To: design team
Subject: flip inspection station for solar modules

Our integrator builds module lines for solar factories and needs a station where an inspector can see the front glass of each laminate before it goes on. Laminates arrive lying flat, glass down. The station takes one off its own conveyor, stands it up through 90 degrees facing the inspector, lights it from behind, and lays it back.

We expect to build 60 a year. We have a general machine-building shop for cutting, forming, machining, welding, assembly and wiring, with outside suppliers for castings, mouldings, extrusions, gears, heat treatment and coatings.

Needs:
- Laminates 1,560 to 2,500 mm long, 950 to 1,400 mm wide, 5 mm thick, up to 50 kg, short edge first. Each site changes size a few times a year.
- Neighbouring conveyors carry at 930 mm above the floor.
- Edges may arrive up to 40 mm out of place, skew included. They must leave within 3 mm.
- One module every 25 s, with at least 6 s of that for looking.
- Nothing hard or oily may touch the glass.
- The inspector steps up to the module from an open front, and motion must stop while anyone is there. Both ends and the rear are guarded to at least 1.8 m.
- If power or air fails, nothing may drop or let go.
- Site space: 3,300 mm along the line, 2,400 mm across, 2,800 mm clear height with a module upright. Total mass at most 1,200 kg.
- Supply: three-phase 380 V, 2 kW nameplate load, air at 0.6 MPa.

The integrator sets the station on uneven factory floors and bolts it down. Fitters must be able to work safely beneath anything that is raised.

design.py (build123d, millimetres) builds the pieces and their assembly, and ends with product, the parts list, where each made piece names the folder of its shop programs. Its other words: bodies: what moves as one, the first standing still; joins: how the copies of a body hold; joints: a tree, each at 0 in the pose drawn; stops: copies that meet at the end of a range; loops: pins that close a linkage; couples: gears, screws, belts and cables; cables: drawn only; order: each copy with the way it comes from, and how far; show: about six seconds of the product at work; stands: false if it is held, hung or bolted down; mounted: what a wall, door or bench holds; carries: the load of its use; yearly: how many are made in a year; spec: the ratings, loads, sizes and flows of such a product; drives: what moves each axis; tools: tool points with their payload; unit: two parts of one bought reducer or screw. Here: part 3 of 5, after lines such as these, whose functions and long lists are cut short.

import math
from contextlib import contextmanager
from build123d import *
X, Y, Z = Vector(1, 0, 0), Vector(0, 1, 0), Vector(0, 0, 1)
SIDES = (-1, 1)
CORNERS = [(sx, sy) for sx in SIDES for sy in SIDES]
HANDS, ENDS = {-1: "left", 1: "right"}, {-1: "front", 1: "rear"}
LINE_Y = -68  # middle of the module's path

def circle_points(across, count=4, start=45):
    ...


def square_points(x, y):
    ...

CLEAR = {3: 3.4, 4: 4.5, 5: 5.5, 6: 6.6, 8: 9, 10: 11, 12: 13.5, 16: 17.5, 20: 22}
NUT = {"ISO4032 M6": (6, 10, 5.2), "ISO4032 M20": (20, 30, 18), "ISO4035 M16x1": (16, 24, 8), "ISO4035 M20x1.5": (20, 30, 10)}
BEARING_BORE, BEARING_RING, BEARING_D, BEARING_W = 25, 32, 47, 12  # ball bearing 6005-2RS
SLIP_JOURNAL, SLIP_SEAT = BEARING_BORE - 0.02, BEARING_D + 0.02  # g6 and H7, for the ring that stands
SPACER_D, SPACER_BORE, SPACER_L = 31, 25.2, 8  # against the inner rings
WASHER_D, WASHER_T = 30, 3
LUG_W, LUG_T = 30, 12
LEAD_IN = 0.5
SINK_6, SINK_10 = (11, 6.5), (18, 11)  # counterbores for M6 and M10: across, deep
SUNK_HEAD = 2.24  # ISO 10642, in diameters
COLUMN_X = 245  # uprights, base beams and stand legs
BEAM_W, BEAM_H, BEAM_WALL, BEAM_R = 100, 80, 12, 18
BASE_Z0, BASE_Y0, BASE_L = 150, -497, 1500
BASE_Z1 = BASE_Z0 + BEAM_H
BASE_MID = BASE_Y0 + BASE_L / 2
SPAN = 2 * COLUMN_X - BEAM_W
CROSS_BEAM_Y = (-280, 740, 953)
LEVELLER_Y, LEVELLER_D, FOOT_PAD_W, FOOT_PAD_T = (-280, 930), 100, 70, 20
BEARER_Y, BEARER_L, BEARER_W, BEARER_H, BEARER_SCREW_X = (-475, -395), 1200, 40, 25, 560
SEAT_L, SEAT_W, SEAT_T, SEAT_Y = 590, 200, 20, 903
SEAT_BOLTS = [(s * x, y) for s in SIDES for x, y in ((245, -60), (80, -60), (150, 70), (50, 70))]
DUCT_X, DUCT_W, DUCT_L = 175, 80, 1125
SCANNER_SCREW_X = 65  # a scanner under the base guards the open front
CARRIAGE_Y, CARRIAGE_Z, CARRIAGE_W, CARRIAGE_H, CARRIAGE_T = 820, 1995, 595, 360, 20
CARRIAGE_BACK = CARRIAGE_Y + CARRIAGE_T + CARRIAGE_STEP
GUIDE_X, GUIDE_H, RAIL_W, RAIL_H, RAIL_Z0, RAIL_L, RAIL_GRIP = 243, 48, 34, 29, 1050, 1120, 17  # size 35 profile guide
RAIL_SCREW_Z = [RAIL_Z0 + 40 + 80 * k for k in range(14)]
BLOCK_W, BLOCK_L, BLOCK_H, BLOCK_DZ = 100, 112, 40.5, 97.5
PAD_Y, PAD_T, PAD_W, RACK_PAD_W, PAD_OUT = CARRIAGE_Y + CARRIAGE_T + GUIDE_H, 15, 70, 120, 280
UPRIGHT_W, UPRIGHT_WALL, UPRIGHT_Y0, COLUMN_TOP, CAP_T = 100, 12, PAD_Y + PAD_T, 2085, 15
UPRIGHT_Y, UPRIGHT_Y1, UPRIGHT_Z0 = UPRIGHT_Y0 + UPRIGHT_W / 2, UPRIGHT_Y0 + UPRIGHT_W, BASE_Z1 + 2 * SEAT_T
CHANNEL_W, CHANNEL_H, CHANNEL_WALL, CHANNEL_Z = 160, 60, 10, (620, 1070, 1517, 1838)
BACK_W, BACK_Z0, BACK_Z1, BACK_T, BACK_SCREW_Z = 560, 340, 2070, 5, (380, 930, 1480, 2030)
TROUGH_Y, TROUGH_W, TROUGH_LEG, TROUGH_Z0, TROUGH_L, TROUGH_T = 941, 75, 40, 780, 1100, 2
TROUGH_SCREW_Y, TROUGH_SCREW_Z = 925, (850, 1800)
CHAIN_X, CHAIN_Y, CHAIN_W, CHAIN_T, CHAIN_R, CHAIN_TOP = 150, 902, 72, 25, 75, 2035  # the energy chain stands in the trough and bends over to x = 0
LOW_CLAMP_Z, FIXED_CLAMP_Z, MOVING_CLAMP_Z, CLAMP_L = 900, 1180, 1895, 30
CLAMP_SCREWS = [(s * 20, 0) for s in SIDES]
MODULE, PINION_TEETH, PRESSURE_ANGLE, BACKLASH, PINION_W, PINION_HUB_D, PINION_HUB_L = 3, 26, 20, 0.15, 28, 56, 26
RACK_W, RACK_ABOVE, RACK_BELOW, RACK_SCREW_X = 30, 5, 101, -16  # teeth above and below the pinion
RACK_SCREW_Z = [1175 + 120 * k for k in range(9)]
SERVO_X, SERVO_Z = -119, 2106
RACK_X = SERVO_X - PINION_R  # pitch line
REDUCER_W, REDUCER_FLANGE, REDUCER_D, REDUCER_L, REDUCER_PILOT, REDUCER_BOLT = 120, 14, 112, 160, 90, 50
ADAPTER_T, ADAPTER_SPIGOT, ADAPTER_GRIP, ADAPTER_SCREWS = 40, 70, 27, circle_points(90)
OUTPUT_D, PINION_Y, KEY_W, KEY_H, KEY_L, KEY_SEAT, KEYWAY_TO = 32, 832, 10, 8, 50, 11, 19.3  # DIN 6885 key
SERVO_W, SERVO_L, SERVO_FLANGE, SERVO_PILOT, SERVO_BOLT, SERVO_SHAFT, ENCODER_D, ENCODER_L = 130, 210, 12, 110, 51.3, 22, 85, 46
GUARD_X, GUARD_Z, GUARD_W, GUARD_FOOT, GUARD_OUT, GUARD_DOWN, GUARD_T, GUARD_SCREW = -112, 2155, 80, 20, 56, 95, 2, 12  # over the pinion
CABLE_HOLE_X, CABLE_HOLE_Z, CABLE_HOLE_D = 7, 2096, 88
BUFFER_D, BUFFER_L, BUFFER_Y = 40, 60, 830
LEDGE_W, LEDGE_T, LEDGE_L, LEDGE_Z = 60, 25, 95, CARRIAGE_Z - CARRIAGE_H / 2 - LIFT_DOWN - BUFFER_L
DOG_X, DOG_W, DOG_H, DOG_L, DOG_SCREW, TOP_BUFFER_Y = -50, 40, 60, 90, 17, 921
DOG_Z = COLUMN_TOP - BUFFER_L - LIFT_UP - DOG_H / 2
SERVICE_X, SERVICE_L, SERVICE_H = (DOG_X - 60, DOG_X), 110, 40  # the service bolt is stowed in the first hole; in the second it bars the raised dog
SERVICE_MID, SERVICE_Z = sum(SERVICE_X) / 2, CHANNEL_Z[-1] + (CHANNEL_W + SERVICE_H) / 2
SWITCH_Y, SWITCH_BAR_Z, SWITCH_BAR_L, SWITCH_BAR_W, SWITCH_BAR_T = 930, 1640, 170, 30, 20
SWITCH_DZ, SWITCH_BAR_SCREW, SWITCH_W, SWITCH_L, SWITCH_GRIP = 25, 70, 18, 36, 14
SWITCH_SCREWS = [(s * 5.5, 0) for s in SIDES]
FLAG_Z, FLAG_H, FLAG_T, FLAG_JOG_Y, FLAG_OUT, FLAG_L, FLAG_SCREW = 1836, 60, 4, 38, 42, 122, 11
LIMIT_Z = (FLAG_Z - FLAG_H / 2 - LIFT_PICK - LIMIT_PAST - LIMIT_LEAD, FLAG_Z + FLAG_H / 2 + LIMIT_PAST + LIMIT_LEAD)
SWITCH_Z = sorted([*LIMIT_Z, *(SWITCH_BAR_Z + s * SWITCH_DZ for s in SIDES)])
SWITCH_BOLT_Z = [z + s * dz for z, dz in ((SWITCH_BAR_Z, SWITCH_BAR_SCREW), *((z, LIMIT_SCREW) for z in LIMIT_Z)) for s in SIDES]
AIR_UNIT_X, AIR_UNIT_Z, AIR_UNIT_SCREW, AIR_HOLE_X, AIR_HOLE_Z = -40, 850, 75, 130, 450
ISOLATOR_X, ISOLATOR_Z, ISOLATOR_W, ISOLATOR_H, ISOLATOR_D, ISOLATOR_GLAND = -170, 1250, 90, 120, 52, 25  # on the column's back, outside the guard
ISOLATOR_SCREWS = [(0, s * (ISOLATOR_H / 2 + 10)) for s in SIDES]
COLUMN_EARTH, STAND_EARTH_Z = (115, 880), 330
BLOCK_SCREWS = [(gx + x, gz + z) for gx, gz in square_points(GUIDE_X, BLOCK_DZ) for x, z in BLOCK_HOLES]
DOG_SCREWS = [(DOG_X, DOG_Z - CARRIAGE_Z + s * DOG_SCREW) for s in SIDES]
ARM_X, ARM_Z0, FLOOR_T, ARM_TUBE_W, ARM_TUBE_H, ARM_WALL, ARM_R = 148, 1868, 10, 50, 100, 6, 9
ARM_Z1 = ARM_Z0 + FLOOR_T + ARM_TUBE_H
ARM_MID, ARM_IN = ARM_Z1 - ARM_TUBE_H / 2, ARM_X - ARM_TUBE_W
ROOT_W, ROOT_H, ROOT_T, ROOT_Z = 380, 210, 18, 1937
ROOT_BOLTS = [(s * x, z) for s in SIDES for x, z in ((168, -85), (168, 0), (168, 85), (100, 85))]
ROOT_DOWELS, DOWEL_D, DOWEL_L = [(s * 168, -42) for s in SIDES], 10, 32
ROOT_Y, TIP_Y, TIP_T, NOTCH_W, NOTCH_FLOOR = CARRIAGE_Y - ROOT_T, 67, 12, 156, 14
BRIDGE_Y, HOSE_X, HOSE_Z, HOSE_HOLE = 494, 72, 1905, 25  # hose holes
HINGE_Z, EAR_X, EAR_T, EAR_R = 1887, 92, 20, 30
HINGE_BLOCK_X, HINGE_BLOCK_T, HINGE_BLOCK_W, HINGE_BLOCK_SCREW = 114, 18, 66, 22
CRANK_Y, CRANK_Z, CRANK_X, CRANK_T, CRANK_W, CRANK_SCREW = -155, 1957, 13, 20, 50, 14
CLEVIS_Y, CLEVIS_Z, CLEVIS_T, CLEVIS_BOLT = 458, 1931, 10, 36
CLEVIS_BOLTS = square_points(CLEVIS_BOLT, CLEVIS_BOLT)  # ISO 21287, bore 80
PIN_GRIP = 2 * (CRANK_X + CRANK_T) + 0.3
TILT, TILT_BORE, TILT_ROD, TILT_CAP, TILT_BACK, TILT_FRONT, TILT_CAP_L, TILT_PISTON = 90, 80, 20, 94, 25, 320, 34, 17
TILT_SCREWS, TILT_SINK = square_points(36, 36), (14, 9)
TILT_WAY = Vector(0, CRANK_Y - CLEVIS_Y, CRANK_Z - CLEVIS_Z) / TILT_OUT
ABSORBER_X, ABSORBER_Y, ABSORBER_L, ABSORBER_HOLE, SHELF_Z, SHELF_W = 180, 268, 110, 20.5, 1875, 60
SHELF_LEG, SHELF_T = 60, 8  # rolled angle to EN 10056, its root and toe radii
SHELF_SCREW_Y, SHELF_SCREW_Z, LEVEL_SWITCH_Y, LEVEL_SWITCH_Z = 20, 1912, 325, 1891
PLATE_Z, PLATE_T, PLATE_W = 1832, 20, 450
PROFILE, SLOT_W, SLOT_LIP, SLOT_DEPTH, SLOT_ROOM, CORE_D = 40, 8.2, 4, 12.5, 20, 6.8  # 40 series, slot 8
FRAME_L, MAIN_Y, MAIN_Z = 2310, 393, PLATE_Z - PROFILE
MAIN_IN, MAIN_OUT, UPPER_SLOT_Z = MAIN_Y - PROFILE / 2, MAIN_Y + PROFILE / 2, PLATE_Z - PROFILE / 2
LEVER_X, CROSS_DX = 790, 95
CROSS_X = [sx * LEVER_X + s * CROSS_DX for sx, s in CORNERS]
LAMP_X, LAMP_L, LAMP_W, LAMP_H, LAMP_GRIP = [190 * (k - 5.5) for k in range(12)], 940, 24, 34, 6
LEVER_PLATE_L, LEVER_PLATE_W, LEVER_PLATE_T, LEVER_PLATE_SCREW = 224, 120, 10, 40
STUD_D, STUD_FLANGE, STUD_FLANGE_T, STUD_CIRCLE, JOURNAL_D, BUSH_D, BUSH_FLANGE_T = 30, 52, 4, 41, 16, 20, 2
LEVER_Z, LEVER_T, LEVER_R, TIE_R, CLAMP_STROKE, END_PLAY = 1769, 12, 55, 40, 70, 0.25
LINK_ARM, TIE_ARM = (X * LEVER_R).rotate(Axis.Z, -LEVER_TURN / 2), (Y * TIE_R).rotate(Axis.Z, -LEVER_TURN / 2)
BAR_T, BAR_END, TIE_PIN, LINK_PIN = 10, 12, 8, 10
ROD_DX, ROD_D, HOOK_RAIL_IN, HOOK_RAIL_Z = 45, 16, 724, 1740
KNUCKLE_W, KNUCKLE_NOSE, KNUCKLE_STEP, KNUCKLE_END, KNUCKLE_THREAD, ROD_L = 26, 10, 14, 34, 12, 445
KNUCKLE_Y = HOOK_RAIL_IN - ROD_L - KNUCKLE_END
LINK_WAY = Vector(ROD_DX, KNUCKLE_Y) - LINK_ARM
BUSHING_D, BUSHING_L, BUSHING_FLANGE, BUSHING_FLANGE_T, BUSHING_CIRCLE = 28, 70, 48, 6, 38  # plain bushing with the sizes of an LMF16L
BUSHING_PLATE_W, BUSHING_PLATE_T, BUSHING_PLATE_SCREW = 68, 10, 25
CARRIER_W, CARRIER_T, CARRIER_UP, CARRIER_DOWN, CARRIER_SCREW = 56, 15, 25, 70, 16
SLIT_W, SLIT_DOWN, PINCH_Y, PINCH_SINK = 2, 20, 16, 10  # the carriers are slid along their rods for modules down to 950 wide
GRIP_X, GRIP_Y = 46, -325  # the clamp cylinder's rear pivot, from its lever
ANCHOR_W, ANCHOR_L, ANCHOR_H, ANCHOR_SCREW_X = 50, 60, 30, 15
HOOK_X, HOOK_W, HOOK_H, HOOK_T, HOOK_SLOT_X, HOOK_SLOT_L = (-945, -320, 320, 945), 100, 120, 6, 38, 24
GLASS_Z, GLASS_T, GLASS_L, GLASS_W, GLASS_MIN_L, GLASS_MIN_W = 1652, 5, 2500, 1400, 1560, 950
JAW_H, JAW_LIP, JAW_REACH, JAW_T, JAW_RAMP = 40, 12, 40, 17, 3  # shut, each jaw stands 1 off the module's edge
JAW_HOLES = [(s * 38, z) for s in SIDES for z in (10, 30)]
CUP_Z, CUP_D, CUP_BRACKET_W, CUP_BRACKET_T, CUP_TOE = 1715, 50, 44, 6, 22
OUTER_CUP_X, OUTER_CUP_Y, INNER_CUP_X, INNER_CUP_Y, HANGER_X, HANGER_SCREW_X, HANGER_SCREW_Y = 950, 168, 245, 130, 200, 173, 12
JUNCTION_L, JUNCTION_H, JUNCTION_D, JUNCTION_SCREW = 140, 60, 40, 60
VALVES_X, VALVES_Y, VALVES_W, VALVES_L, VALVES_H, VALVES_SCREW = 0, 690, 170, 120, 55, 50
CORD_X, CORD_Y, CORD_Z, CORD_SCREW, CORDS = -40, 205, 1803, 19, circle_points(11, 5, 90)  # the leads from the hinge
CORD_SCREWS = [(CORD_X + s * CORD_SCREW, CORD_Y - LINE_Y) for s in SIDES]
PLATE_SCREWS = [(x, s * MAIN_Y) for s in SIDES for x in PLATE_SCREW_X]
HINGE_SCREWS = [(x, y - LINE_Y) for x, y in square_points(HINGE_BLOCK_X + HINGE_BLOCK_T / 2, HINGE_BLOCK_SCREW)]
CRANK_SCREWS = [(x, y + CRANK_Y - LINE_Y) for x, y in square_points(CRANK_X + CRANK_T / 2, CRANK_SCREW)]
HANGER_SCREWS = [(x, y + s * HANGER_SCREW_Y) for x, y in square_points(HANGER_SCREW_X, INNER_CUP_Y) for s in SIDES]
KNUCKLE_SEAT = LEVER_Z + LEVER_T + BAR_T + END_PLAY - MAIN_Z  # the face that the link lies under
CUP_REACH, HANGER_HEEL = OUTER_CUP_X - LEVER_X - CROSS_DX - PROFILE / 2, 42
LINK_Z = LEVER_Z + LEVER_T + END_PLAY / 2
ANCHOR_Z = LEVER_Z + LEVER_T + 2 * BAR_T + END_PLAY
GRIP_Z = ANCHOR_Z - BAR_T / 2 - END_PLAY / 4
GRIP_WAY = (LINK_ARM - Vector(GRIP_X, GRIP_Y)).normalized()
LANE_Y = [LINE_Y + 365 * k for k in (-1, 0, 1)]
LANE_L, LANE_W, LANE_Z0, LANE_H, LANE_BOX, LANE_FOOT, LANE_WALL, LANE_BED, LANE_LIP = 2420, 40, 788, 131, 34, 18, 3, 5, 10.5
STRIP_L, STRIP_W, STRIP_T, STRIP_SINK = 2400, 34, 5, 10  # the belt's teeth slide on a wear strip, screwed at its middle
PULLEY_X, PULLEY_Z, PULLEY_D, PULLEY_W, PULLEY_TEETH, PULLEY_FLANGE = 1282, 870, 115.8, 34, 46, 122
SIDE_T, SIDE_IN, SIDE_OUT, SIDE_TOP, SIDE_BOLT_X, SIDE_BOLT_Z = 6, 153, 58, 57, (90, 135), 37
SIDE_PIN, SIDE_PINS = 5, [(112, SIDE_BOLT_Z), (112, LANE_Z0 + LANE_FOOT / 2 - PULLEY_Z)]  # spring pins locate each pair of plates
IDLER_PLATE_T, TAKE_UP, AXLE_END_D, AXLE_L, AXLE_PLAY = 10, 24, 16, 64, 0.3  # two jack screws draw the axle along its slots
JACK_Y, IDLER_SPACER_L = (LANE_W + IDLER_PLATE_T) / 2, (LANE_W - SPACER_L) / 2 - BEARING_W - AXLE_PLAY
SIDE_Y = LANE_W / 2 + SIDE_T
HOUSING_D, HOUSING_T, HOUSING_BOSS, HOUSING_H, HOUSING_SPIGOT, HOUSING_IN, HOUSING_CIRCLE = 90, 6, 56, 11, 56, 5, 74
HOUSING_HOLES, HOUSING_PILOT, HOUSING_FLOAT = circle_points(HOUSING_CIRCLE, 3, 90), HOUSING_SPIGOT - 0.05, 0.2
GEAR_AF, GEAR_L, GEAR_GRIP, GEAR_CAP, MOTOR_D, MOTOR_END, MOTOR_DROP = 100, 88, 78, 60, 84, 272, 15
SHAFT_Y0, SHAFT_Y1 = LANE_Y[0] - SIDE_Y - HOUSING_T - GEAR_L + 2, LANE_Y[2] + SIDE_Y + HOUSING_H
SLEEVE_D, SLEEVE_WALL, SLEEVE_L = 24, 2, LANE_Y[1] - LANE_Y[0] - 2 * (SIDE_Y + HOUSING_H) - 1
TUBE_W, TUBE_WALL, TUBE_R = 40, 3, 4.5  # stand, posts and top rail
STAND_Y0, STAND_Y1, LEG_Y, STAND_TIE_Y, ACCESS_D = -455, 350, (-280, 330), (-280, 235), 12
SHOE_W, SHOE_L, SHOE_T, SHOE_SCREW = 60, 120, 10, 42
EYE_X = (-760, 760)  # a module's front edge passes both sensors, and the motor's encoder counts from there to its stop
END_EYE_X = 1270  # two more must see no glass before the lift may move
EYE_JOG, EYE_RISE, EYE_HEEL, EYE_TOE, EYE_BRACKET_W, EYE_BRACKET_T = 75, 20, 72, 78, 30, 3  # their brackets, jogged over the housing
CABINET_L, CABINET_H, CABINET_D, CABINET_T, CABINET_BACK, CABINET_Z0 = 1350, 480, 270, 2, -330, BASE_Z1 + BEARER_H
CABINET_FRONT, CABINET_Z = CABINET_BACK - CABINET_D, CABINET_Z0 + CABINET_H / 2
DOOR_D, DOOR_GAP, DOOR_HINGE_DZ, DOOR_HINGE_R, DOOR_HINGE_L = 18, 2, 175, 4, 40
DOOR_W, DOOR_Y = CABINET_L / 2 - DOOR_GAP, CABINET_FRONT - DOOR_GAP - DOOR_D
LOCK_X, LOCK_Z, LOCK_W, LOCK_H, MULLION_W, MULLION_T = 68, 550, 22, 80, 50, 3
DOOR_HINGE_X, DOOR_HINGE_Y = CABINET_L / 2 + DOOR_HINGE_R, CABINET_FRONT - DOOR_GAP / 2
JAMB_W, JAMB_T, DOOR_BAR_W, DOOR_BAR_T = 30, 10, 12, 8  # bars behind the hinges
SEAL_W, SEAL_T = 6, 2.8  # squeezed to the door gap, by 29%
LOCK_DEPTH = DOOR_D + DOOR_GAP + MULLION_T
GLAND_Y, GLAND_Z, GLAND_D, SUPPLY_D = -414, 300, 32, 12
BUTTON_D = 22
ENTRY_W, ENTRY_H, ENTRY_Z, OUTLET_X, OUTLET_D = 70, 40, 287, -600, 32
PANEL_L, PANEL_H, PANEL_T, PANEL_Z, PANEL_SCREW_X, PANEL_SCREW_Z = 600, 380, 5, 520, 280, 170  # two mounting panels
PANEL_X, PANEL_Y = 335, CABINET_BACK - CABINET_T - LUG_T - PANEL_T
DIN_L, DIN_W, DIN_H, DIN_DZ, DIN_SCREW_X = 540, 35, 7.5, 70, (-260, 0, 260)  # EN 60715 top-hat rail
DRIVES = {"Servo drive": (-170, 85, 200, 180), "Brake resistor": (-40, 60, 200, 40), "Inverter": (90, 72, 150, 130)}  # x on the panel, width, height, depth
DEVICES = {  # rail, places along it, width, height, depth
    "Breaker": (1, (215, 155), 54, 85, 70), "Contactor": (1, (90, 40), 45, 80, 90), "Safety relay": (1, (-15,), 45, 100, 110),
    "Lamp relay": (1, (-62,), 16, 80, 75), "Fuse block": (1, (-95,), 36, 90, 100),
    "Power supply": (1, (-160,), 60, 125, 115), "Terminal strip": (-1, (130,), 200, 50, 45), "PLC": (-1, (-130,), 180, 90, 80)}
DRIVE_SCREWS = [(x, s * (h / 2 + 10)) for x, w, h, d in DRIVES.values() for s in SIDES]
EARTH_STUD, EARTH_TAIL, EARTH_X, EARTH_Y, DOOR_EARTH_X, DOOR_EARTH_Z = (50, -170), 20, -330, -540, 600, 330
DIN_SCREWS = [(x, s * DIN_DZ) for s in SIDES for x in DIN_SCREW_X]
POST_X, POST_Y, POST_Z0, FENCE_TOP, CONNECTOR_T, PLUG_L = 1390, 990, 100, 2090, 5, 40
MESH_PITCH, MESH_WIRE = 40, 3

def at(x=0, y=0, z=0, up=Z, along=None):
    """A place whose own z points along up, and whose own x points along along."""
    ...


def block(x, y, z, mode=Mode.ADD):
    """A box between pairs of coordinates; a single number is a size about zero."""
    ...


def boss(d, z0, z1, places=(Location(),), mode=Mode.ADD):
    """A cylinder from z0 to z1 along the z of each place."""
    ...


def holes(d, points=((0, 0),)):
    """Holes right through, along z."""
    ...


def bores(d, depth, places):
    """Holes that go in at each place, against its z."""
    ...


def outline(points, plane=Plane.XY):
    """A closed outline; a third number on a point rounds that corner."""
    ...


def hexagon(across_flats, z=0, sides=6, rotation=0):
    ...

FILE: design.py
def make_cord_grip():
    drop = PLATE_Z - CORD_Z
    with BuildPart() as part:
        block(2 * CORD_SCREW + 14, 16, (0, 4))
        block(22, 16, (0, drop + 11))
        bores(6, 16, [at(x, 8, drop + z, Y) for x, z in CORDS])
        holes(CLEAR[6], [(s * CORD_SCREW, 0) for s in SIDES])
    return part.part


def make_earth_stud():
    with BuildPart() as part:  # stud, toothed washer, lug and nut as one
        boss(14, 0, 4)
        boss(6, 4, 13)
        extrude(hexagon(10, 4), 5)
        boss(5, 5, EARTH_TAIL, [at(0, 0, 3.5, Y)])
    return part.part


def make_isolator_knob():
    with BuildPart() as part:
        boss(BUTTON_D, -14, 0)
        block(64, 64, (0, 6))
        boss(50, 6, 12)
        block(12, 50, (12, 26))
    return part.part


def make_isolator():
    with BuildPart() as part:
        with BuildSketch():
            RectangleRounded(ISOLATOR_W, ISOLATOR_H, 6)
        extrude(amount=ISOLATOR_D)
        block(20, ISOLATOR_H + 40, (0, 3))
        boss(24, 0, ISOLATOR_H / 2 + 20, [at(s * ISOLATOR_GLAND, 0, ISOLATOR_D / 2, -Y) for s in SIDES])  # cable glands
        bores(BUTTON_D, 14, [at(0, 0, ISOLATOR_D)])
        holes(CLEAR[5], ISOLATOR_SCREWS)
    return part.part


def make_cable_gland():
    with BuildPart() as part:
        revolve(outline([(SUPPLY_D / 2, -12), (GLAND_D / 2, -12), (GLAND_D / 2, 0), (25, 0), (25, 5), (19, 5), (19, 14, 5), (SUPPLY_D / 2, 14)], Plane.XZ), Axis.Z)
    return part.part


def make_grommet(sheet, hole=OUTLET_D):
    r = hole / 2
    with BuildPart() as part:
        revolve(outline([(r - 3, 2), (r + 3, 2), (r + 3, 0), (r, 0), (r, -sheet), (r + 0.8, -sheet), (r - 1, -sheet - 3), (r - 3, -sheet - 3)], Plane.XZ), Axis.Z)
    return part.part


def make_entry_grommet():
    with BuildPart() as part:
        for grow, z0, z1, mode in ((3, 0, 2, Mode.ADD), (0, -CABINET_T, 0, Mode.ADD), (0.6, -CABINET_T - 2, -CABINET_T, Mode.ADD), (-2, -CABINET_T - 2, 2, Mode.SUBTRACT)):
            with BuildSketch(Plane.XY.offset(z0)):
                RectangleRounded(ENTRY_W + 2 * grow, ENTRY_H + 2 * grow, 5 + grow)
            extrude(amount=z1 - z0, mode=mode)
    return part.part


def make_earth_lug():
    with BuildPart() as part:
        boss(10, 0, 1)
        block(5, (0, 10), (0, 1))
        boss(5.6, 9, 20, [at(0, 0, 2.5, Y)])
        holes(5.3)
    return part.part


def make_hinge_leaf(moving):
    """Half of a weld-on hinge on z. The leaves lie toward +y and -y, and meet when the door stands wide open."""
    r, half, knuckle = DOOR_HINGE_R, DOOR_HINGE_L / 2, DOOR_HINGE_L / 4
    with BuildPart() as part:
        if moving:
            block((-r, 0), (-14, 0), 2 * knuckle - 0.2)
            boss(2 * r, 0.1 - knuckle, knuckle - 0.1)
        else:
            block((-r, 0), (0, 16), DOOR_HINGE_L)
            boss(2 * r, -half, half)
            block(2 * r, 2 * r + 4, 2 * knuckle, Mode.SUBTRACT)
        holes(r + 0.1 if moving else r - 0.05)
    return part.part


def make_hinge_pin():
    with BuildPart() as part:
        boss(DOOR_HINGE_R, -DOOR_HINGE_L / 2, DOOR_HINGE_L / 2)
        chamfer(part.edges().filter_by(GeomType.CIRCLE), LEAD_IN)
    return part.part


def make_door_seal():
    """Sticks on the jambs, whose faces lie on z = 0, and round the edges of floor and roof."""
    inner_l, inner_h = CABINET_L - 2 * SEAL_W, CABINET_H - 2 * SEAL_W
    with BuildPart() as part:
        block(inner_l - 2 * JAMB_T, CABINET_H - 2 * CABINET_T, (-8, 0))
        block(MULLION_W, CABINET_H, (-8, 0), Mode.SUBTRACT)
        block(CABINET_L, CABINET_H, (0, SEAL_T))
        block(inner_l, inner_h, (-8, SEAL_T), Mode.SUBTRACT)
    return part.part


def make_lock_body():
    with BuildPart() as part:
        with BuildSketch():
            RectangleRounded(LOCK_W, LOCK_H, 4)
        extrude(amount=3)
        with BuildSketch():
            RectangleRounded(LOCK_W - 4, LOCK_H - 6, 2)
        extrude(amount=0.1 - LOCK_DEPTH)
        holes(10.1)
    return part.part


def make_lock_spindle():
    with BuildPart() as part:
        boss(10, -LOCK_DEPTH, 3.1)
        block(7, 7, (-LOCK_DEPTH - 2.5, -LOCK_DEPTH))
        block(14, (-32, 10), (3.1, 8))
        boss(11, 8, 9, [at(0, -22)])  # key cylinder
        block(1.5, (-26, -18), (5, 9), Mode.SUBTRACT)
        holes(CLEAR[5])
    return part.part


def make_lock_tongue():
    with BuildPart() as part:
        block((-9, LOCK_X - 12), 18, (0, 3))
        under = part.faces().sort_by(Axis.Z)[0]
        chamfer(under.edges(), 5, 2, reference=under)  # ramps that draw the door onto its seal
        boss(16, 3, 9)
        block(7.1, 7.1, (0, 3), Mode.SUBTRACT)
        holes(5)
    return part.part


def make_mesh(w, h):
    columns, rows = int(w // MESH_PITCH) + 1, int(h // MESH_PITCH) + 1
    with BuildPart() as part:  # square wires in one plane
        with BuildSketch():
            Rectangle(w, h)
            with GridLocations(MESH_PITCH, MESH_PITCH, columns, rows):
                Rectangle(MESH_PITCH - MESH_WIRE, MESH_PITCH - MESH_WIRE, mode=Mode.SUBTRACT)
        extrude(amount=MESH_WIRE, clean=False)
    return part.part


def make_post_cap(corner=False):
    """A plug for the top of a post; as a corner connector it has a second plug along +x."""
    plug, half = TUBE_W - 2 * TUBE_WALL + 0.08, TUBE_W / 2  # springy ribs that stand 0.5 proud
    with BuildPart() as part:
        block(TUBE_W, TUBE_W, (-CONNECTOR_T, 0))
        with BuildSketch(Plane.XY.offset(-CONNECTOR_T)):
            RectangleRounded(plug, plug, 3)
        extrude(amount=-PLUG_L)
        if corner:
            block((half, half + 2 * CONNECTOR_T), TUBE_W, (-TUBE_W, 0))
            with BuildSketch(Plane.YZ.offset(half + 2 * CONNECTOR_T)):
                with Locations((0, -half)):
                    RectangleRounded(plug, plug, 3)
            extrude(amount=PLUG_L)
    return part.part


def make_dummy_module():
    with BuildPart() as part:
        with BuildSketch():
            Rectangle(GLASS_L, GLASS_W)
            Rectangle(GLASS_MIN_L, GLASS_MIN_W, mode=Mode.SUBTRACT)
        extrude(amount=GLASS_T)
    return part.part


# ---------------------------------------------------------------- where each copy goes, in the order of assembly

PLACES, BODIES, JOINS, ORDER, MOVING = {}, {"ground": []}, [], [[]], ["ground"]


def put(piece, places, way=None, travel=120, link=None, with_last=False):
    """Places copies of a piece and gives their names. Each comes from way, or else along its own z."""
    names, steps = [], {}
    for place in places if isinstance(places, list) else [places]:
        PLACES.setdefault(piece, []).append(place)
        names.append(f"{piece}-{len(PLACES[piece])}")
        steps.setdefault(tuple(round(v, 4) for v in way or Plane(place).z_dir), []).append(names[-1])
    BODIES.setdefault(link or MOVING[-1], []).extend(names)
    if with_last:
        ORDER[-1][-1]["put"] += names
    else:
        ORDER[-1] += [{"put": copies, "from": list(direction), "travel": travel} for direction, copies in steps.items()]
    return names


def join(kind, these, those):
    """Joins copies pair by pair, or many to one."""
    JOINS.extend([a, b, kind] for a, b in zip(these, those * len(these)))


def weld(these, *others):
    for other in others:
        join("weld", these, [other])
    return these


def lifted(places, height):
    return [place * Pos(0, 0, height) for place in places]


def pattern(places, points, height=0):
    return [place * Pos(x, y, height) for place in places for x, y in points]


def facing(x, y, z, side):
    """A place on an upright face that looks along side times y."""
    return at(x, y, z, Y * side, X * -side)


@contextmanager
def group(name, way=Z, travel=2500):
    """What is built on the bench and then goes in as one."""
    ORDER.append([])
    yield
    steps = ORDER.pop()
    ORDER[-1] += [{"group": name, "steps": steps}, {"put": ["@" + name], "from": list(way), "travel": travel}]


@contextmanager
def moving(name):
    MOVING.append(name)
    yield
    MOVING.pop()


def put_bearing(place, inner_link, outer_link, way=None):
    """Gives the inner and the outer ring."""
    return put("Bearing inner ring", place, way, link=inner_link), put("Bearing outer ring", place, link=outer_link, with_last=True)


def put_end_washers(places):
    put("End washer", places, travel=40)
    put("Button screw M8x20", lifted(places, WASHER_T), travel=40)


def put_earth_lug(panel):
    for height, piece in enumerate(("Earth lock washer", "Earth lug", "Button screw M5x8")):
        put(piece, pattern(panel, [EARTH_STUD], height))


def build_base():
    with group("base"):
        beams = put("Base beam", [at(s * COLUMN_X, BASE_MID, BASE_Z0 + BEAM_H / 2, -Y) for s in SIDES], Z)
        weld(put("Cross beam", [at(0, y, BASE_Z0 + BEAM_H / 2, X) for y in CROSS_BEAM_Y], Z), *beams)
        join("weld", put("Foot pad", [at(s * COLUMN_X, y, BASE_Z0, -Z) for y in LEVELLER_Y for s in SIDES]), beams)
        weld(put("Cabinet bearer", [at(0, y, BASE_Z1) for y in BEARER_Y]), *beams)
        weld(put("Column seat", at(0, SEAT_Y, BASE_Z1)), *beams)
        weld(put("Earth stud", at(-COLUMN_X - BEAM_W / 2, CROSS_BEAM_Y[0], BASE_Z0 + BEAM_H / 2, -X)), beams[0])
        feet = [at(s * COLUMN_X, y, along=X * s) for y in LEVELLER_Y for s in SIDES]
        put("Nut M20", lifted(feet, BASE_Z0 - FOOT_PAD_T - NUT["ISO4032 M20"][2]), -Z)
        put("Levelling spindle", feet, -Z)
        put("Levelling foot", feet, with_last=True)
        scanner = [at(0, CROSS_BEAM_Y[0], BASE_Z0, -Z)]
        put("Area scanner", scanner)
        put("Button screw M6x12", pattern(scanner, [(s * SCANNER_SCREW_X, 0) for s in SIDES], 4))

def build_column():
    with group("column"):
        foot = put("Column foot", at(0, SEAT_Y, BASE_Z1 + SEAT_T))
        uprights = put("Left upright", at(-COLUMN_X, UPRIGHT_Y, UPRIGHT_Z0)) + put("Right upright", at(COLUMN_X, UPRIGHT_Y, UPRIGHT_Z0))
        weld(uprights, *foot)
        channels = weld(put("Column channel", [at(0, UPRIGHT_Y1, z, X, Z) for z in CHANNEL_Z], Y), *uprights)
        weld(put("Service block", at(SERVICE_MID, UPRIGHT_Y1, SERVICE_Z, -Y), Y), channels[-1])
        weld(put("Earth stud", at(*COLUMN_EARTH, UPRIGHT_Z0, Z, -X)), *foot)
        cap = weld(put("Column cap", at(0, UPRIGHT_Y, COLUMN_TOP)), *uprights)
        join("weld", weld(put("Rack pad", at(-GUIDE_X, PAD_Y, RAIL_Z0, -Y)) + put("Rail pad", at(GUIDE_X, PAD_Y, RAIL_Z0, -Y)), *cap), uprights)
        join("weld", put("Buffer ledge", [at(s * COLUMN_X, BUFFER_Y, LEDGE_Z) for s in SIDES], -Y), uprights)
    bolts = pattern([at(0, SEAT_Y, UPRIGHT_Z0)], SEAT_BOLTS)
    put("Washer M16", bolts)
    put("Cap screw M16x40", lifted(bolts, 3))
    inner = SPAN / 2
    put("Cable trough", at(inner, TROUGH_Y, TROUGH_Z0, Z, -X), -Y)
    put("Button screw M6x12", [at(inner - TROUGH_T, TROUGH_SCREW_Y, z, -X) for z in TROUGH_SCREW_Z])
    for piece, z in (("Low cable clamp", LOW_CLAMP_Z), ("Fixed cable clamp", FIXED_CLAMP_Z)):
        clamp = [at(CHAIN_X, TROUGH_Y - TROUGH_T, z, -Y)]
        put(piece, clamp)
        put("Button screw M6x12", pattern(clamp, CLAMP_SCREWS, 4))
        put("Nut M6", pattern([at(CHAIN_X, TROUGH_Y, z, Y)], CLAMP_SCREWS))
    put("Back sheet", at(0, UPRIGHT_Y1, BACK_Z0, -Y), Y)
    back = UPRIGHT_Y1 + BACK_T
    put("Button screw M6x12", [at(s * COLUMN_X, back, z, Y) for s in SIDES for z in BACK_SCREW_Z])
    join("snap", put("Column grommet", at(AIR_HOLE_X, back, AIR_HOLE_Z, Y)), ["Back sheet-1"])
    air = [facing(AIR_UNIT_X, back, AIR_UNIT_Z, 1)]
    put("Air unit", air)
    put("Button screw M5x8", pattern(air, [(s * AIR_UNIT_SCREW, 0) for s in SIDES], 3))
    isolator = [facing(ISOLATOR_X, back, ISOLATOR_Z, 1)]
    put("Isolator", isolator)
    put("Button screw M5x8", pattern(isolator, ISOLATOR_SCREWS, 3))
    put("Isolator knob", lifted(isolator, ISOLATOR_D))
    put("Hex screw M20x100", at(SERVICE_X[0], back, SERVICE_Z, Y))
    side = [at(-COLUMN_X - UPRIGHT_W / 2, SWITCH_Y, 0, -X)]
    put("Switch bar", pattern(side, [(0, SWITCH_BAR_Z)]))
    put("Switch block", pattern(side, [(0, z) for z in LIMIT_Z]))
    put("Cap screw M6x30", pattern(side, [(0, z) for z in SWITCH_BOLT_Z], SWITCH_BAR_T))
    switches = pattern(side, [(0, z) for z in SWITCH_Z], SWITCH_BAR_T)
    put("Lift switch", switches)
    put("Cap screw M3x20", pattern(switches, SWITCH_SCREWS, SWITCH_GRIP))
    put("Cable duct", at(DUCT_X, CABINET_BACK, BASE_Z1 + DUCT_W / 2, -Y), Z)
    put("Button screw M6x12", [at(DUCT_X, y, BASE_Z1 + 2) for y in CROSS_BEAM_Y[:2]])


def build_lift():
    for s in SIDES:
        put("Guide rail", at(s * GUIDE_X, PAD_Y, RAIL_Z0, Z, -X), Z, RAIL_L)  # the right rail is tightened last, as the carriage runs along it
        put("Cap screw M8x30", [at(s * GUIDE_X, PAD_Y - RAIL_GRIP, z, -Y) for z in RAIL_SCREW_Z])
        put("Guide block", [at(s * GUIDE_X, PAD_Y, CARRIAGE_Z + k * BLOCK_DZ, Z, -X) for k in SIDES], Z, 400, link="carriage")
    put("Rack", at(RACK_X, PAD_Y - RACK_W / 2, SERVO_Z), -Y)
    put("Cap screw M8x40", [at(RACK_X + RACK_SCREW_X, PAD_Y - RACK_W, z, -Y) for z in RACK_SCREW_Z])
    put("Buffer", PLACES["Buffer ledge"] + [at(DOG_X, TOP_BUFFER_Y, COLUMN_TOP, -Z)])
    with moving("carriage"):
        plate = [at(0, CARRIAGE_Y, CARRIAGE_Z, -Y)]
        with group("carriage", -Y):
            put("Carriage plate", plate)
            put("Stop dog", at(DOG_X, CARRIAGE_BACK, DOG_Z, -Y), Y)
            put("Cap screw M10x30", pattern(plate, DOG_SCREWS, -SINK_10[1]))
            clamp = [facing(CHAIN_X - 2 * CHAIN_R, CARRIAGE_BACK, MOVING_CLAMP_Z, 1)]
            put("Moving cable clamp", clamp)
            put("Button screw M6x12", pattern(clamp, CLAMP_SCREWS, 4))
            join("snap", put("Carriage grommet", at(CABLE_HOLE_X, CARRIAGE_Y, CABLE_HOLE_Z, -Y)), ["Carriage plate-1"])
            join("press", put("Dowel", pattern([at(0, CARRIAGE_Y + DOWEL_L / 2, ROOT_Z, -Y)], ROOT_DOWELS)), ["Carriage plate-1"])
        put("Cap screw M10x25", pattern(plate, BLOCK_SCREWS, -SINK_10[1]))
        put("Switch flag", at(-CARRIAGE_W / 2, CARRIAGE_Y + FLAG_JOG_Y, FLAG_Z, Z, Y), -X)
        put("Button screw M5x12", [at(-CARRIAGE_W / 2 - FLAG_T, CARRIAGE_Y + CARRIAGE_T / 2, FLAG_Z + s * FLAG_SCREW, -X) for s in SIDES])


def build_arm():
    root = [at(0, ROOT_Y, ROOT_Z, -Y)]
    with group("arm", -Y):
        flange = put("Arm flange", root)
        middle = ARM_X - ARM_TUBE_W / 2
        tubes = weld(put("Left arm tube", at(-middle, ROOT_Y, ARM_MID, -Y)) + put("Right arm tube", at(middle, ROOT_Y, ARM_MID, -Y)), *flange)
        weld(put("Arm bridge", at(0, BRIDGE_Y + ARM_TUBE_W / 2, ARM_MID, X), Z), *tubes)
        weld(put("Arm floor", at(0, ROOT_Y, ARM_Z0), -Z), *tubes, *flange)
        tip = weld(put("Arm tip", at(0, TIP_Y + TIP_T, ARM_Z0, -Y)), *tubes)
        join("weld", weld(put("Arm gusset", [at(s * (ARM_X - ARM_R - 1), ROOT_Y, ARM_Z1, X) for s in SIDES], Z), *flange), tubes)
        weld(put("Hinge ear", [at(s * (EAR_X + EAR_T / 2), 0, HINGE_Z, X) for s in SIDES], -Y), *tip)
    put("Cap screw M12x35", pattern(root, ROOT_BOLTS))
    mouths = [facing(s * HOSE_X, BRIDGE_Y, HOSE_Z, -1) for s in SIDES]
    join("snap", put("Arm grommet", mouths), ["Arm bridge-1"])
    clevis = [at(0, CLEVIS_Y, CLEVIS_Z, -Y)]
    put("Clevis", clevis, Z)
    put("Cap screw M10x25", pattern(clevis, CLEVIS_BOLTS, CLEVIS_Y - BRIDGE_Y + CLEVIS_T))
    valves = [at(VALVES_X, VALVES_Y, ARM_Z0 + FLOOR_T)]
    put("Valve terminal", valves)
    put("Cap screw M6x16", pattern(valves, [(0, s * VALVES_SCREW) for s in SIDES], 8))
    for s in SIDES:
        put("Absorber shelf", at(s * ARM_X, ABSORBER_Y, SHELF_Z, Y * -s, X * s), X * s)
        put("Button screw M6x16", [at(s * (ARM_X + SHELF_T), ABSORBER_Y + k * SHELF_SCREW_Y, SHELF_SCREW_Z, X * s) for k in SIDES])
    absorbers = [at(s * ABSORBER_X, ABSORBER_Y, SHELF_Z) for s in SIDES]
    put("Shock absorber", absorbers, -Z)
    put("Thin nut M20", lifted(absorbers, SHELF_T))
    switch = [at(-ARM_X, LEVEL_SWITCH_Y, LEVEL_SWITCH_Z, -X)]
    put("Level switch", switch)
    put("Cap screw M3x20", pattern(switch, SWITCH_SCREWS, SWITCH_GRIP))


def build_lift_drive():
    reducer = [at(SERVO_X, CARRIAGE_Y, SERVO_Z, -Y)]
    motor = lifted(reducer, REDUCER_L)
    seat = PINION_HUB_L + PINION_W
    with group("reducer", -Y):
        put("Reducer case", reducer)
        put("Reducer input", motor, link="servo rotor", with_last=True)
        with moving("pinion"):
            put("Reducer output", reducer, with_last=True)
            put("Key", at(SERVO_X, PINION_Y + seat / 2, SERVO_Z, -Y), X)
            put("Pinion", at(SERVO_X, PINION_Y + PINION_HUB_L, SERVO_Z, Y))
            put("Wide washer M12", at(SERVO_X, PINION_Y + seat, SERVO_Z, Y), travel=40)
            put("Button screw M12x25", at(SERVO_X, PINION_Y + seat + WASHER_T, SERVO_Z, Y), travel=40)
    put("Cap screw M8x30", pattern(reducer, square_points(REDUCER_BOLT, REDUCER_BOLT), REDUCER_FLANGE), travel=200)
    put("Motor adapter", motor)
    put("Cap screw M6x40", pattern(motor, ADAPTER_SCREWS, ADAPTER_GRIP - ADAPTER_T))
    put("Pinion guard", at(GUARD_X, CARRIAGE_BACK, GUARD_Z, X, -Z), Z)
    put("Button screw M5x8", [at(GUARD_X + s * GUARD_W / 4, CARRIAGE_BACK + GUARD_T, GUARD_Z + GUARD_SCREW, Y) for s in SIDES])
    put("Servo motor", motor)
    join("clamp", put("Servo rotor", motor, link="servo rotor", with_last=True), ["Reducer input-1"])
    put("Cap screw M8x25", pattern(motor, square_points(SERVO_BOLT, SERVO_BOLT), SERVO_FLANGE), travel=300)
    put("Encoder plug", motor[0] * at(0, ENCODER_D / 2, SERVO_L + 22, Y))


def build_lane(number, y):
    idler_link, drive, idle = f"idler {number}", at(-PULLEY_X, y, PULLEY_Z, Y), at(PULLEY_X, y, PULLEY_Z, Y)
    with group(f"lane {number}", -X, 3000):
        beam = put("Lane beam", at(0, y, LANE_Z0, X))
        put("Slot nut", [at(s * COLUMN_X, y, LANE_Z0, -Z) for s in SIDES], X, LANE_L)
        strip = [at(0, y, LANE_Z0 + LANE_H + STRIP_T)]
        put("Wear strip", strip, X, LANE_L)
        put("Countersunk screw M4x10", lifted(strip, (4 * SUNK_HEAD - STRIP_SINK) / 2))
        with moving("drive shaft"), group(f"pulley {number}", -X):
            hub = put("Pulley hub", drive)
            put("Hub key", at(-PULLEY_X, y, PULLEY_Z, Y, -Z), -Z)
            join("press", put("Drive pulley", drive, -Y), hub)
            for s in SIDES:
                join("press", put_bearing(facing(-PULLEY_X, y + s * (SIDE_Y - HOUSING_IN), PULLEY_Z, s), "drive shaft", "ground")[0], hub)
        with group(idler_link, X):
            idler = put("Idler pulley", idle, link=idler_link)
            put("Bearing spacer", idle * Pos(0, 0, -SPACER_L / 2))
            for s in SIDES:
                join("press", put_bearing(facing(PULLEY_X, y + s * SPACER_L / 2, PULLEY_Z, s), "ground", idler_link)[1], idler)
            put("Idler axle", idle, -Y)
            put("Idler spacer", idle * Pos(0, 0, SPACER_L / 2 + BEARING_W))
        put("Belt", at(0, y, PULLEY_Z, -Y))
        for end, piece, t in ((-1, "Drive plate", SIDE_T), (1, "Idler plate", IDLER_PLATE_T)):
            grip = LANE_W + 2 * t
            plates = [put(piece, at(end * PULLEY_X, y + s * (LANE_W + t) / 2, PULLEY_Z, -Y), Y * s)[0] for s in SIDES]
            pins = put("Long spring pin" if end > 0 else "Spring pin", [at(end * (PULLEY_X - x), y, PULLEY_Z + z, -Y) for x, z in SIDE_PINS])
            for host in beam + plates:
                join("press", pins, [host])
            for s in SIDES * (end < 0):
                seat = facing(-PULLEY_X, y + s * SIDE_Y, PULLEY_Z, s)
                put("Bearing housing", seat)
                if (number, s) != (1, -1):  # the gear motor's screws hold the foremost housing
                    put("Button screw M6x12", pattern([seat], HOUSING_HOLES, HOUSING_T))
            under_nuts = EYE_BRACKET_T if y == LANE_Y[-1] else 0
            bolts = [at(end * (PULLEY_X - x), y, PULLEY_Z + SIDE_BOLT_Z, Y) for x in SIDE_BOLT_X]
            put("Button screw M6x70" if end > 0 or under_nuts else "Button screw M6x60", [place * at(0, 0, -grip / 2, -Z) for place in bolts])
            if under_nuts:
                put("Sensor bracket", at(end * (PULLEY_X - EYE_JOG), y + grip / 2, PULLEY_Z + SIDE_BOLT_Z, Z * end, X * end), Y)
            put("Nut M6", lifted(bolts, grip / 2 + under_nuts))
        put("Hex screw M5x70", [at(PULLEY_X + SIDE_OUT, y + s * JACK_Y, PULLEY_Z, X) for s in SIDES])


def build_conveyor():
    shoes = [at(s * COLUMN_X, y, BASE_Z1) for y in LEG_Y for s in SIDES]
    with group("stand", Z, 600):
        rails = put("Stand rail", [at(s * COLUMN_X, STAND_Y1, LANE_Z0 - TUBE_W / 2, -Y) for s in SIDES])
        weld(put("Stand tie", [at(TUBE_W / 2 - COLUMN_X, y, LANE_Z0 - TUBE_W / 2, X) for y in STAND_TIE_Y], Z), *rails)
        legs = put("Stand leg", lifted(shoes, SHOE_T), -Z)
        join("weld", legs, rails)
        join("weld", put("Stand shoe", shoes, -Z), legs)
        weld(put("Earth stud", at(-COLUMN_X - TUBE_W / 2, LEG_Y[0], STAND_EARTH_Z, -X, Y)), legs[0])
    put("Cap screw M10x20", pattern(shoes, [(0, s * SHOE_SCREW) for s in SIDES], SHOE_T))
    for number, y in enumerate(LANE_Y, 1):
        build_lane(number, y)
    gear = [facing(-PULLEY_X, LANE_Y[0] - SIDE_Y - HOUSING_T, PULLEY_Z, -1)]
    with moving("drive shaft"):
        put("Shaft sleeve", [at(-PULLEY_X, (a + b - SLEEVE_L) / 2, PULLEY_Z, Y) for a, b in zip(LANE_Y, LANE_Y[1:])], Z)
        put("Drive shaft", at(-PULLEY_X, SHAFT_Y0, PULLEY_Z, Y), travel=1000)
        put_end_washers([at(-PULLEY_X, SHAFT_Y1, PULLEY_Z, Y)])
    put("Cap screw M6x12", [at(s * COLUMN_X, y, LANE_Z0 - TUBE_WALL, -Z) for y in LANE_Y for s in SIDES])  # once the shaft has put the lanes in line
    put("Gear motor", gear)
    put("Gear motor sleeve", gear, link="drive shaft", with_last=True)
    put("Cap screw M6x90", pattern(gear, HOUSING_HOLES, GEAR_GRIP))
    put("Button screw M8x20", lifted(gear, GEAR_L + 3), link="drive shaft")
    eyes = [facing(x, LANE_Y[2] + LANE_W / 2, PULLEY_Z + SIDE_BOLT_Z, 1) for x in EYE_X]
    eyes += [facing(s * END_EYE_X, LANE_Y[2] + LANE_W / 2 + t + EYE_RISE, PULLEY_Z + SIDE_BOLT_Z, 1) for s, t in zip(SIDES, (SIDE_T, IDLER_PLATE_T))]
    put("Module sensor", eyes)
    put("Cap screw M3x20", pattern(eyes, SWITCH_SCREWS, SWITCH_GRIP))


def rod_places(end, reach, looking=1):
    """On the axes of the front or rear clamp rods, reach from the line's middle, looking outward or inward."""
    return [facing(s * LEVER_X + end * ROD_DX, LINE_Y + end * reach, MAIN_Z, end * looking) for s in SIDES]


def build_frame():
    plate = [at(0, LINE_Y, PLATE_Z)]
    lamps = [at(x, LINE_Y, MAIN_Z - PROFILE, -Z) for x in LAMP_X]
    lamp_screws = pattern(lamps, [(0, s * MAIN_Y) for s in SIDES])
    bushings = [place for end in SIDES for place in rod_places(end, MAIN_OUT)]
    bushing_screws = pattern(bushings, square_points(BUSHING_PLATE_SCREW, PROFILE / 2))
    anchor_screws = [facing(s * LEVER_X + GRIP_X + k * ANCHOR_SCREW_X, LINE_Y - MAIN_IN, UPPER_SLOT_Z, 1) for s, k in CORNERS]
    junction = [facing(0, LINE_Y + MAIN_IN, UPPER_SLOT_Z, -1)]
    junction_screws = pattern(junction, [(s * JUNCTION_SCREW, 0) for s in SIDES])
    lever_plates = [at(s * LEVER_X, LINE_Y, PLATE_Z) for s in SIDES]
    lever_screws = [at(x, LINE_Y + s * LEVER_PLATE_SCREW, PLATE_Z, Z, Y) for x in CROSS_X for s in SIDES]
    bracket_screws = [at(sx * (OUTER_CUP_X - CUP_REACH), LINE_Y + sy * OUTER_CUP_Y + k * HANGER_SCREW_Y, UPPER_SLOT_Z, X * sx) for sx, sy in CORNERS for k in SIDES]
    put("Main rail", [at(0, LINE_Y + s * MAIN_Y, MAIN_Z, X * s) for s in SIDES], Z)
    put("Slot nut", pattern(plate, PLATE_SCREWS) + lamp_screws + bushing_screws + anchor_screws + junction_screws, X, FRAME_L)
    with group("cross rails", Z):
        put("Cross rail", [at(x, LINE_Y, UPPER_SLOT_Z, -Y) for x in CROSS_X])
        put("Slot nut", lever_screws + bracket_screws, Y, 2 * MAIN_Y)
    core_screws = [facing(x, LINE_Y + s * MAIN_OUT, UPPER_SLOT_Z, s) for s in SIDES for x in CROSS_X]
    put("End washer", core_screws)
    put("Button screw M8x60", lifted(core_screws, WASHER_T))
    put("Centre plate", plate)
    put("Cap screw M6x25", pattern(plate, PLATE_SCREWS, PLATE_T - SINK_6[1]))
    put("Crank post", [at(s * CRANK_X, CRANK_Y, CRANK_Z, X * s) for s in SIDES], Z)
    put("Cap screw M10x35", [at(x, LINE_Y + y, PLATE_Z, -Z) for x, y in CRANK_SCREWS])
    put("Cord grip", at(CORD_X, CORD_Y, PLATE_Z, -Z))
    put("Button screw M6x16", [at(x, LINE_Y + y, PLATE_Z - 4, -Z) for x, y in CORD_SCREWS])
    put("Junction box", junction, -Z)
    put("Cap screw M6x16", lifted(junction_screws, 6))
    put("Cylinder anchor", [at(s * LEVER_X + GRIP_X, LINE_Y + GRIP_Y, ANCHOR_Z) for s in SIDES])
    put("Cap screw M6x70", lifted(anchor_screws, ANCHOR_L))
    put("Bushing plate", bushings)
    put("Button screw M6x20", lifted(bushing_screws, BUSHING_PLATE_T))
    put("Rod bushing", lifted(bushings, BUSHING_PLATE_T))
    put("Cap screw M4x12", pattern(bushings, circle_points(BUSHING_CIRCLE, start=0), BUSHING_PLATE_T + BUSHING_FLANGE_T))
    put("Lever plate", lever_plates)
    put("Button screw M6x20", lifted(lever_screws, LEVER_PLATE_T))
    put("Lever stud", lifted(lever_plates, LEVER_PLATE_T))
    put("Cap screw M4x12", pattern(lever_plates, circle_points(STUD_CIRCLE), LEVER_PLATE_T + STUD_FLANGE_T))
    put("Cup bracket", [at(sx * (OUTER_CUP_X - CUP_REACH), LINE_Y + sy * OUTER_CUP_Y, CUP_Z, Y * -sx, X * sx) for sx, sy in CORNERS], -Z, 200)
    put("Cup hanger", [at(sx * HANGER_X, LINE_Y + sy * INNER_CUP_Y, PLATE_Z, Y * sx, X * sx) for sx, sy in CORNERS], -Z)
    put("Button screw M6x16", lifted(bracket_screws + [at(x, LINE_Y + y, PLATE_Z, -Z) for x, y in HANGER_SCREWS], CUP_BRACKET_T))
    cups = [at(x, LINE_Y + y, CUP_Z) for x, y in square_points(OUTER_CUP_X, OUTER_CUP_Y) + square_points(INNER_CUP_X, INNER_CUP_Y)]
    put("Suction cup", cups, -Z)
    put("Thin nut M16", lifted(cups, CUP_BRACKET_T))
    build_clamps()
    put("Lamp", lamps)
    put("Cap screw M6x16", lifted(lamp_screws, LAMP_GRIP))


def build_clamps():
    for end in SIDES:
        with moving(f"{ENDS[end]} clamp"):
            knuckles = [at(s * LEVER_X + end * ROD_DX, LINE_Y + end * KNUCKLE_Y, MAIN_Z, Z, X * end) for s in SIDES]
            put("Rod knuckle", knuckles)
            put("Rod stud", rod_places(end, HOOK_RAIL_IN - ROD_L + 15), travel=25)
            rods = put("Clamp rod", rod_places(end, HOOK_RAIL_IN), travel=ROD_L)
            carriers = rod_places(end, HOOK_RAIL_IN, -1)
            carrier_screws = pattern(carriers, [(s * CARRIER_SCREW, HOOK_RAIL_Z - MAIN_Z) for s in SIDES])
            hooks, backs = ([facing(x, LINE_Y + end * HOOK_RAIL_IN, GLASS_Z - JAW_LIP, end * s) for x in HOOK_X] for s in SIDES)
            hook_screws = pattern(hooks, [(s * HOOK_SLOT_X, HOOK_H - PROFILE / 2) for s in SIDES])
            with group(f"{ENDS[end]} hook rail", Y * end):
                put("Hook rail", at(0, LINE_Y + end * (HOOK_RAIL_IN + PROFILE / 2), HOOK_RAIL_Z, X))
                put("Slot nut", carrier_screws + hook_screws, X, FRAME_L)
                join("clamp", put(f"{ENDS[end].title()} carrier", carriers), rods)
                put("Button screw M6x25", lifted(carrier_screws, CARRIER_T))
                put("Hook plate", hooks)
                put("Button screw M6x16", lifted(hook_screws, HOOK_T))
                put("Hook jaw", lifted(hooks, HOOK_T))
                put("Button screw M5x16", pattern(backs, JAW_HOLES))
            put("Cap screw M6x35", [place * at(CARRIER_W / 2 - PINCH_SINK, PINCH_Y, CARRIER_T / 2, X) for place in carriers])
            put_end_washers(rod_places(end, HOOK_RAIL_IN))
    for s in SIDES:
        x, hand, hub = s * LEVER_X, HANDS[s], Vector(s * LEVER_X, LINE_Y)
        with moving(f"{hand} lever"):
            with group(f"{hand} lever", -Z, 300):
                lever = put("Swivel lever", at(x, LINE_Y, LEVER_Z, Z, LINK_ARM))
                join("press", put("Lever bush", at(x, LINE_Y, LEVER_Z), -Z), lever)
                for end in SIDES:
                    put("Clamp link", at(*hub + LINK_ARM * end + Z * LINK_Z, Z, LINK_WAY * end), link=f"{hand} {ENDS[end]} link")
                cylinder = at(x + GRIP_X, LINE_Y + GRIP_Y, GRIP_Z, Z, GRIP_WAY)
                put("Clamp barrel", cylinder, link=f"{hand} barrel")
                put("Clamp piston", cylinder, link=f"{hand} piston", with_last=True)
                put("Long shoulder screw", at(*hub + LINK_ARM + Z * (LEVER_Z + LEVER_T)))
                put("Shoulder screw", at(*hub - LINK_ARM + Z * (LEVER_Z + LEVER_T)))
        put_end_washers([at(x, LINE_Y, LEVER_Z - BUSH_FLANGE_T, -Z)])
        put("Shoulder screw", at(x + GRIP_X, LINE_Y + GRIP_Y, ANCHOR_Z, -Z))
        for end in SIDES:
            put("Shoulder screw", at(x + end * ROD_DX, LINE_Y + end * KNUCKLE_Y, MAIN_Z + KNUCKLE_SEAT, -Z), link=f"{ENDS[end]} clamp")
    for end in SIDES:
        put("Tie bar", at(*TIE_ARM * end + (-LEVER_X, LINE_Y, LEVER_Z - BAR_T - END_PLAY / 2)), -Z, 200, link=f"{ENDS[end]} tie bar")
        for s in SIDES:
            put("Small shoulder screw", at(*TIE_ARM * end + (s * LEVER_X, LINE_Y, LEVER_Z), -Z), link=f"{HANDS[s]} lever")


def build_tilt():
    put("Hinge shaft", at(0, 0, HINGE_Z, X), travel=400)
    for s in SIDES:
        face = at(s * (HINGE_BLOCK_X + HINGE_BLOCK_T), 0, HINGE_Z, X * s)
        put("Bearing spacer", at(s * (EAR_X + EAR_T), 0, HINGE_Z, X * s))
        with group(f"{HANDS[s]} hinge block", X * s, 120):
            housing = put("Hinge block", face * Pos(0, 0, -HINGE_BLOCK_T), link="frame")
            join("press", put_bearing(face * Pos(0, 0, -BEARING_W), "carriage", "frame")[1], housing)
        put_end_washers([face])
    put("Set screw M8x16", [at(s * (EAR_X + EAR_T / 2), 0, HINGE_Z + SLIP_JOURNAL / 2 + 16) for s in SIDES])
    with moving("frame"):
        with group("frame"):
            build_frame()
        ORDER[-1][-1] = {"put": ["@frame"], "path": [[0, 0, -200], [0, -2500, 0]]}  # raised on a trolley until its pockets take the blocks
        put("Cap screw M8x30", [at(x, LINE_Y + y, PLATE_Z, -Z) for x, y in HINGE_SCREWS])
    cylinder = at(0, CLEVIS_Y, CLEVIS_Z, TILT_WAY)
    with moving("tilt barrel"), group("tilt cylinder", Z, 400):  # it is bought with these screws in
        put("Tilt rod", cylinder, link="tilt rod")
        for piece in ("Tilt barrel", "Tilt rear cap", "Tilt front cap"):
            put(piece, cylinder, with_last=True)
        put("Cap screw M8x40", pattern([cylinder * at(0, 0, TILT_BACK, -Z), cylinder * at(0, 0, TILT_FRONT)], TILT_SCREWS, -TILT_SINK[1]), travel=60)
    for link, y, z in (("carriage", CLEVIS_Y, CLEVIS_Z), ("frame", CRANK_Y, CRANK_Z)):
        put("Cylinder pin", at(CRANK_X + CRANK_T, y, z, X), travel=250, link=link)
        clip = put("Retaining clip", at(CRANK_X + CRANK_T - PIN_GRIP - 0.02, y, z, -X, -Z), Z, link=link)
        join("snap", clip, [f"Cylinder pin-{len(PLACES['Cylinder pin'])}"])

def build_cabinet():
    half = CABINET_L / 2
    control, drive = ([facing(s * PANEL_X, PANEL_Y, PANEL_Z, -1)] for s in SIDES)
    panel_screws = pattern(control + drive, square_points(PANEL_SCREW_X, PANEL_SCREW_Z))
    hinges = {s: [at(s * DOOR_HINGE_X, DOOR_HINGE_Y, CABINET_Z + k * DOOR_HINGE_DZ, Z * s, X * s) for k in SIDES] for s in SIDES}
    with group("cabinet", -Y):
        shell = put("Cabinet shell", at(0, CABINET_BACK, CABINET_Z, Z, -X))
        weld(put("Pale lug", lifted(panel_screws, -PANEL_T - LUG_T), travel=300), *shell)
        floor = weld(put("Cabinet floor", at(0, CABINET_BACK, CABINET_Z0), -Z), *shell)
        weld(put("Earth stud", at(EARTH_X, EARTH_Y, CABINET_Z0 + CABINET_T)), *floor)
        roof = weld(put("Cabinet roof", at(0, CABINET_BACK, CABINET_Z0 + CABINET_H - CABINET_T)), *shell)
        weld(put("Cabinet mullion", at(0, CABINET_FRONT, CABINET_Z, -Y)), *floor, *roof)
        jambs = weld(put("Cabinet jamb", [at(s * (half - CABINET_T - JAMB_T / 2), CABINET_FRONT, CABINET_Z) for s in SIDES], -Y), *shell, *floor, *roof)
        fixed = {s: weld(put("Hinge fixed leaf", hinges[s], X * s), *shell) for s in SIDES}
    put("Button screw M8x20", [at(s * BEARER_SCREW_X, y, CABINET_Z0 + CABINET_T) for s in SIDES for y in BEARER_Y])
    join("snap", put("Cabinet grommet", at(OUTLET_X, CABINET_BACK, ENTRY_Z, Y)), shell)
    join("snap", put("Entry grommet", facing(DUCT_X, CABINET_BACK - CABINET_T, ENTRY_Z, -1)), shell)
    with group("control panel", -Y):
        put("Control panel", control)
        put_earth_lug(control)
        rails = dict(zip(SIDES, put("DIN rail", pattern(control, [(0, s * DIN_DZ) for s in SIDES]))))
        put("Button screw M5x8", pattern(control, DIN_SCREWS, 1))
        for name, (row, places, *_) in DEVICES.items():
            join("clamp", put(name, pattern(control, [(x, row * DIN_DZ) for x in places]), -X, DIN_L), [rails[row]])
    with group("drive panel", -Y):
        put("Drive panel", drive)
        put_earth_lug(drive)
        for name, (x, *_) in DRIVES.items():
            put(name, pattern(drive, [(x, 0)]))
        put("Button screw M5x8", pattern(drive, DRIVE_SCREWS, 3))
    put("Button screw M8x16", panel_screws, travel=300)
    put("Cable gland", at(-half, GLAND_Y, GLAND_Z, -X))
    put("Gland nut", at(CABINET_T - half, GLAND_Y, GLAND_Z, X))
    join("glue", jambs + floor + roof, put("Door seal", at(0, CABINET_FRONT, CABINET_Z, -Y)))
    for s in SIDES:
        hand, lock = HANDS[s], facing(s * LOCK_X, DOOR_Y, LOCK_Z, -1)
        put("Lock tongue", at(s * LOCK_X, DOOR_Y + LOCK_DEPTH, LOCK_Z, Y, X * -s), X * s, link=f"{hand} lock")
        with moving(f"{hand} door"):
            with group(f"{hand} door", -Y):
                leaf = put(f"{hand.title()} door", at(s * (DOOR_GAP + DOOR_W / 2), DOOR_Y, CABINET_Z))
                weld(put("Earth stud", facing(s * DOOR_EARTH_X, DOOR_Y + CABINET_T, DOOR_EARTH_Z, 1)), *leaf)
                weld(put("Door bar", at(s * (half - CABINET_T - DOOR_BAR_T / 2), DOOR_Y + 2 * CABINET_T, CABINET_Z), Y), *leaf)
                weld(put("Hinge moving leaf", hinges[s], X * s), *leaf)
                join("clamp", put("Lock body", lock), leaf)
                put("Lock spindle", lock, link=f"{hand} lock", with_last=True)
            put("Button screw M5x40", lifted([lock], 8), link=f"{hand} lock")
        join("press", put("Hinge pin", hinges[s], Z), fixed[s])


def build_panel(rails, stile, stiles, mesh, bays):
    """Welds a mesh panel on its two rails, and gives the stiles."""
    stiles = weld(put(stile, stiles, Plane(bays[0]).z_dir), *rails)
    for bay, sides in zip(lifted(bays, -MESH_WIRE / 2), zip(stiles, stiles[1:])):
        weld(put(mesh, bay), *rails, *sides)
    return stiles
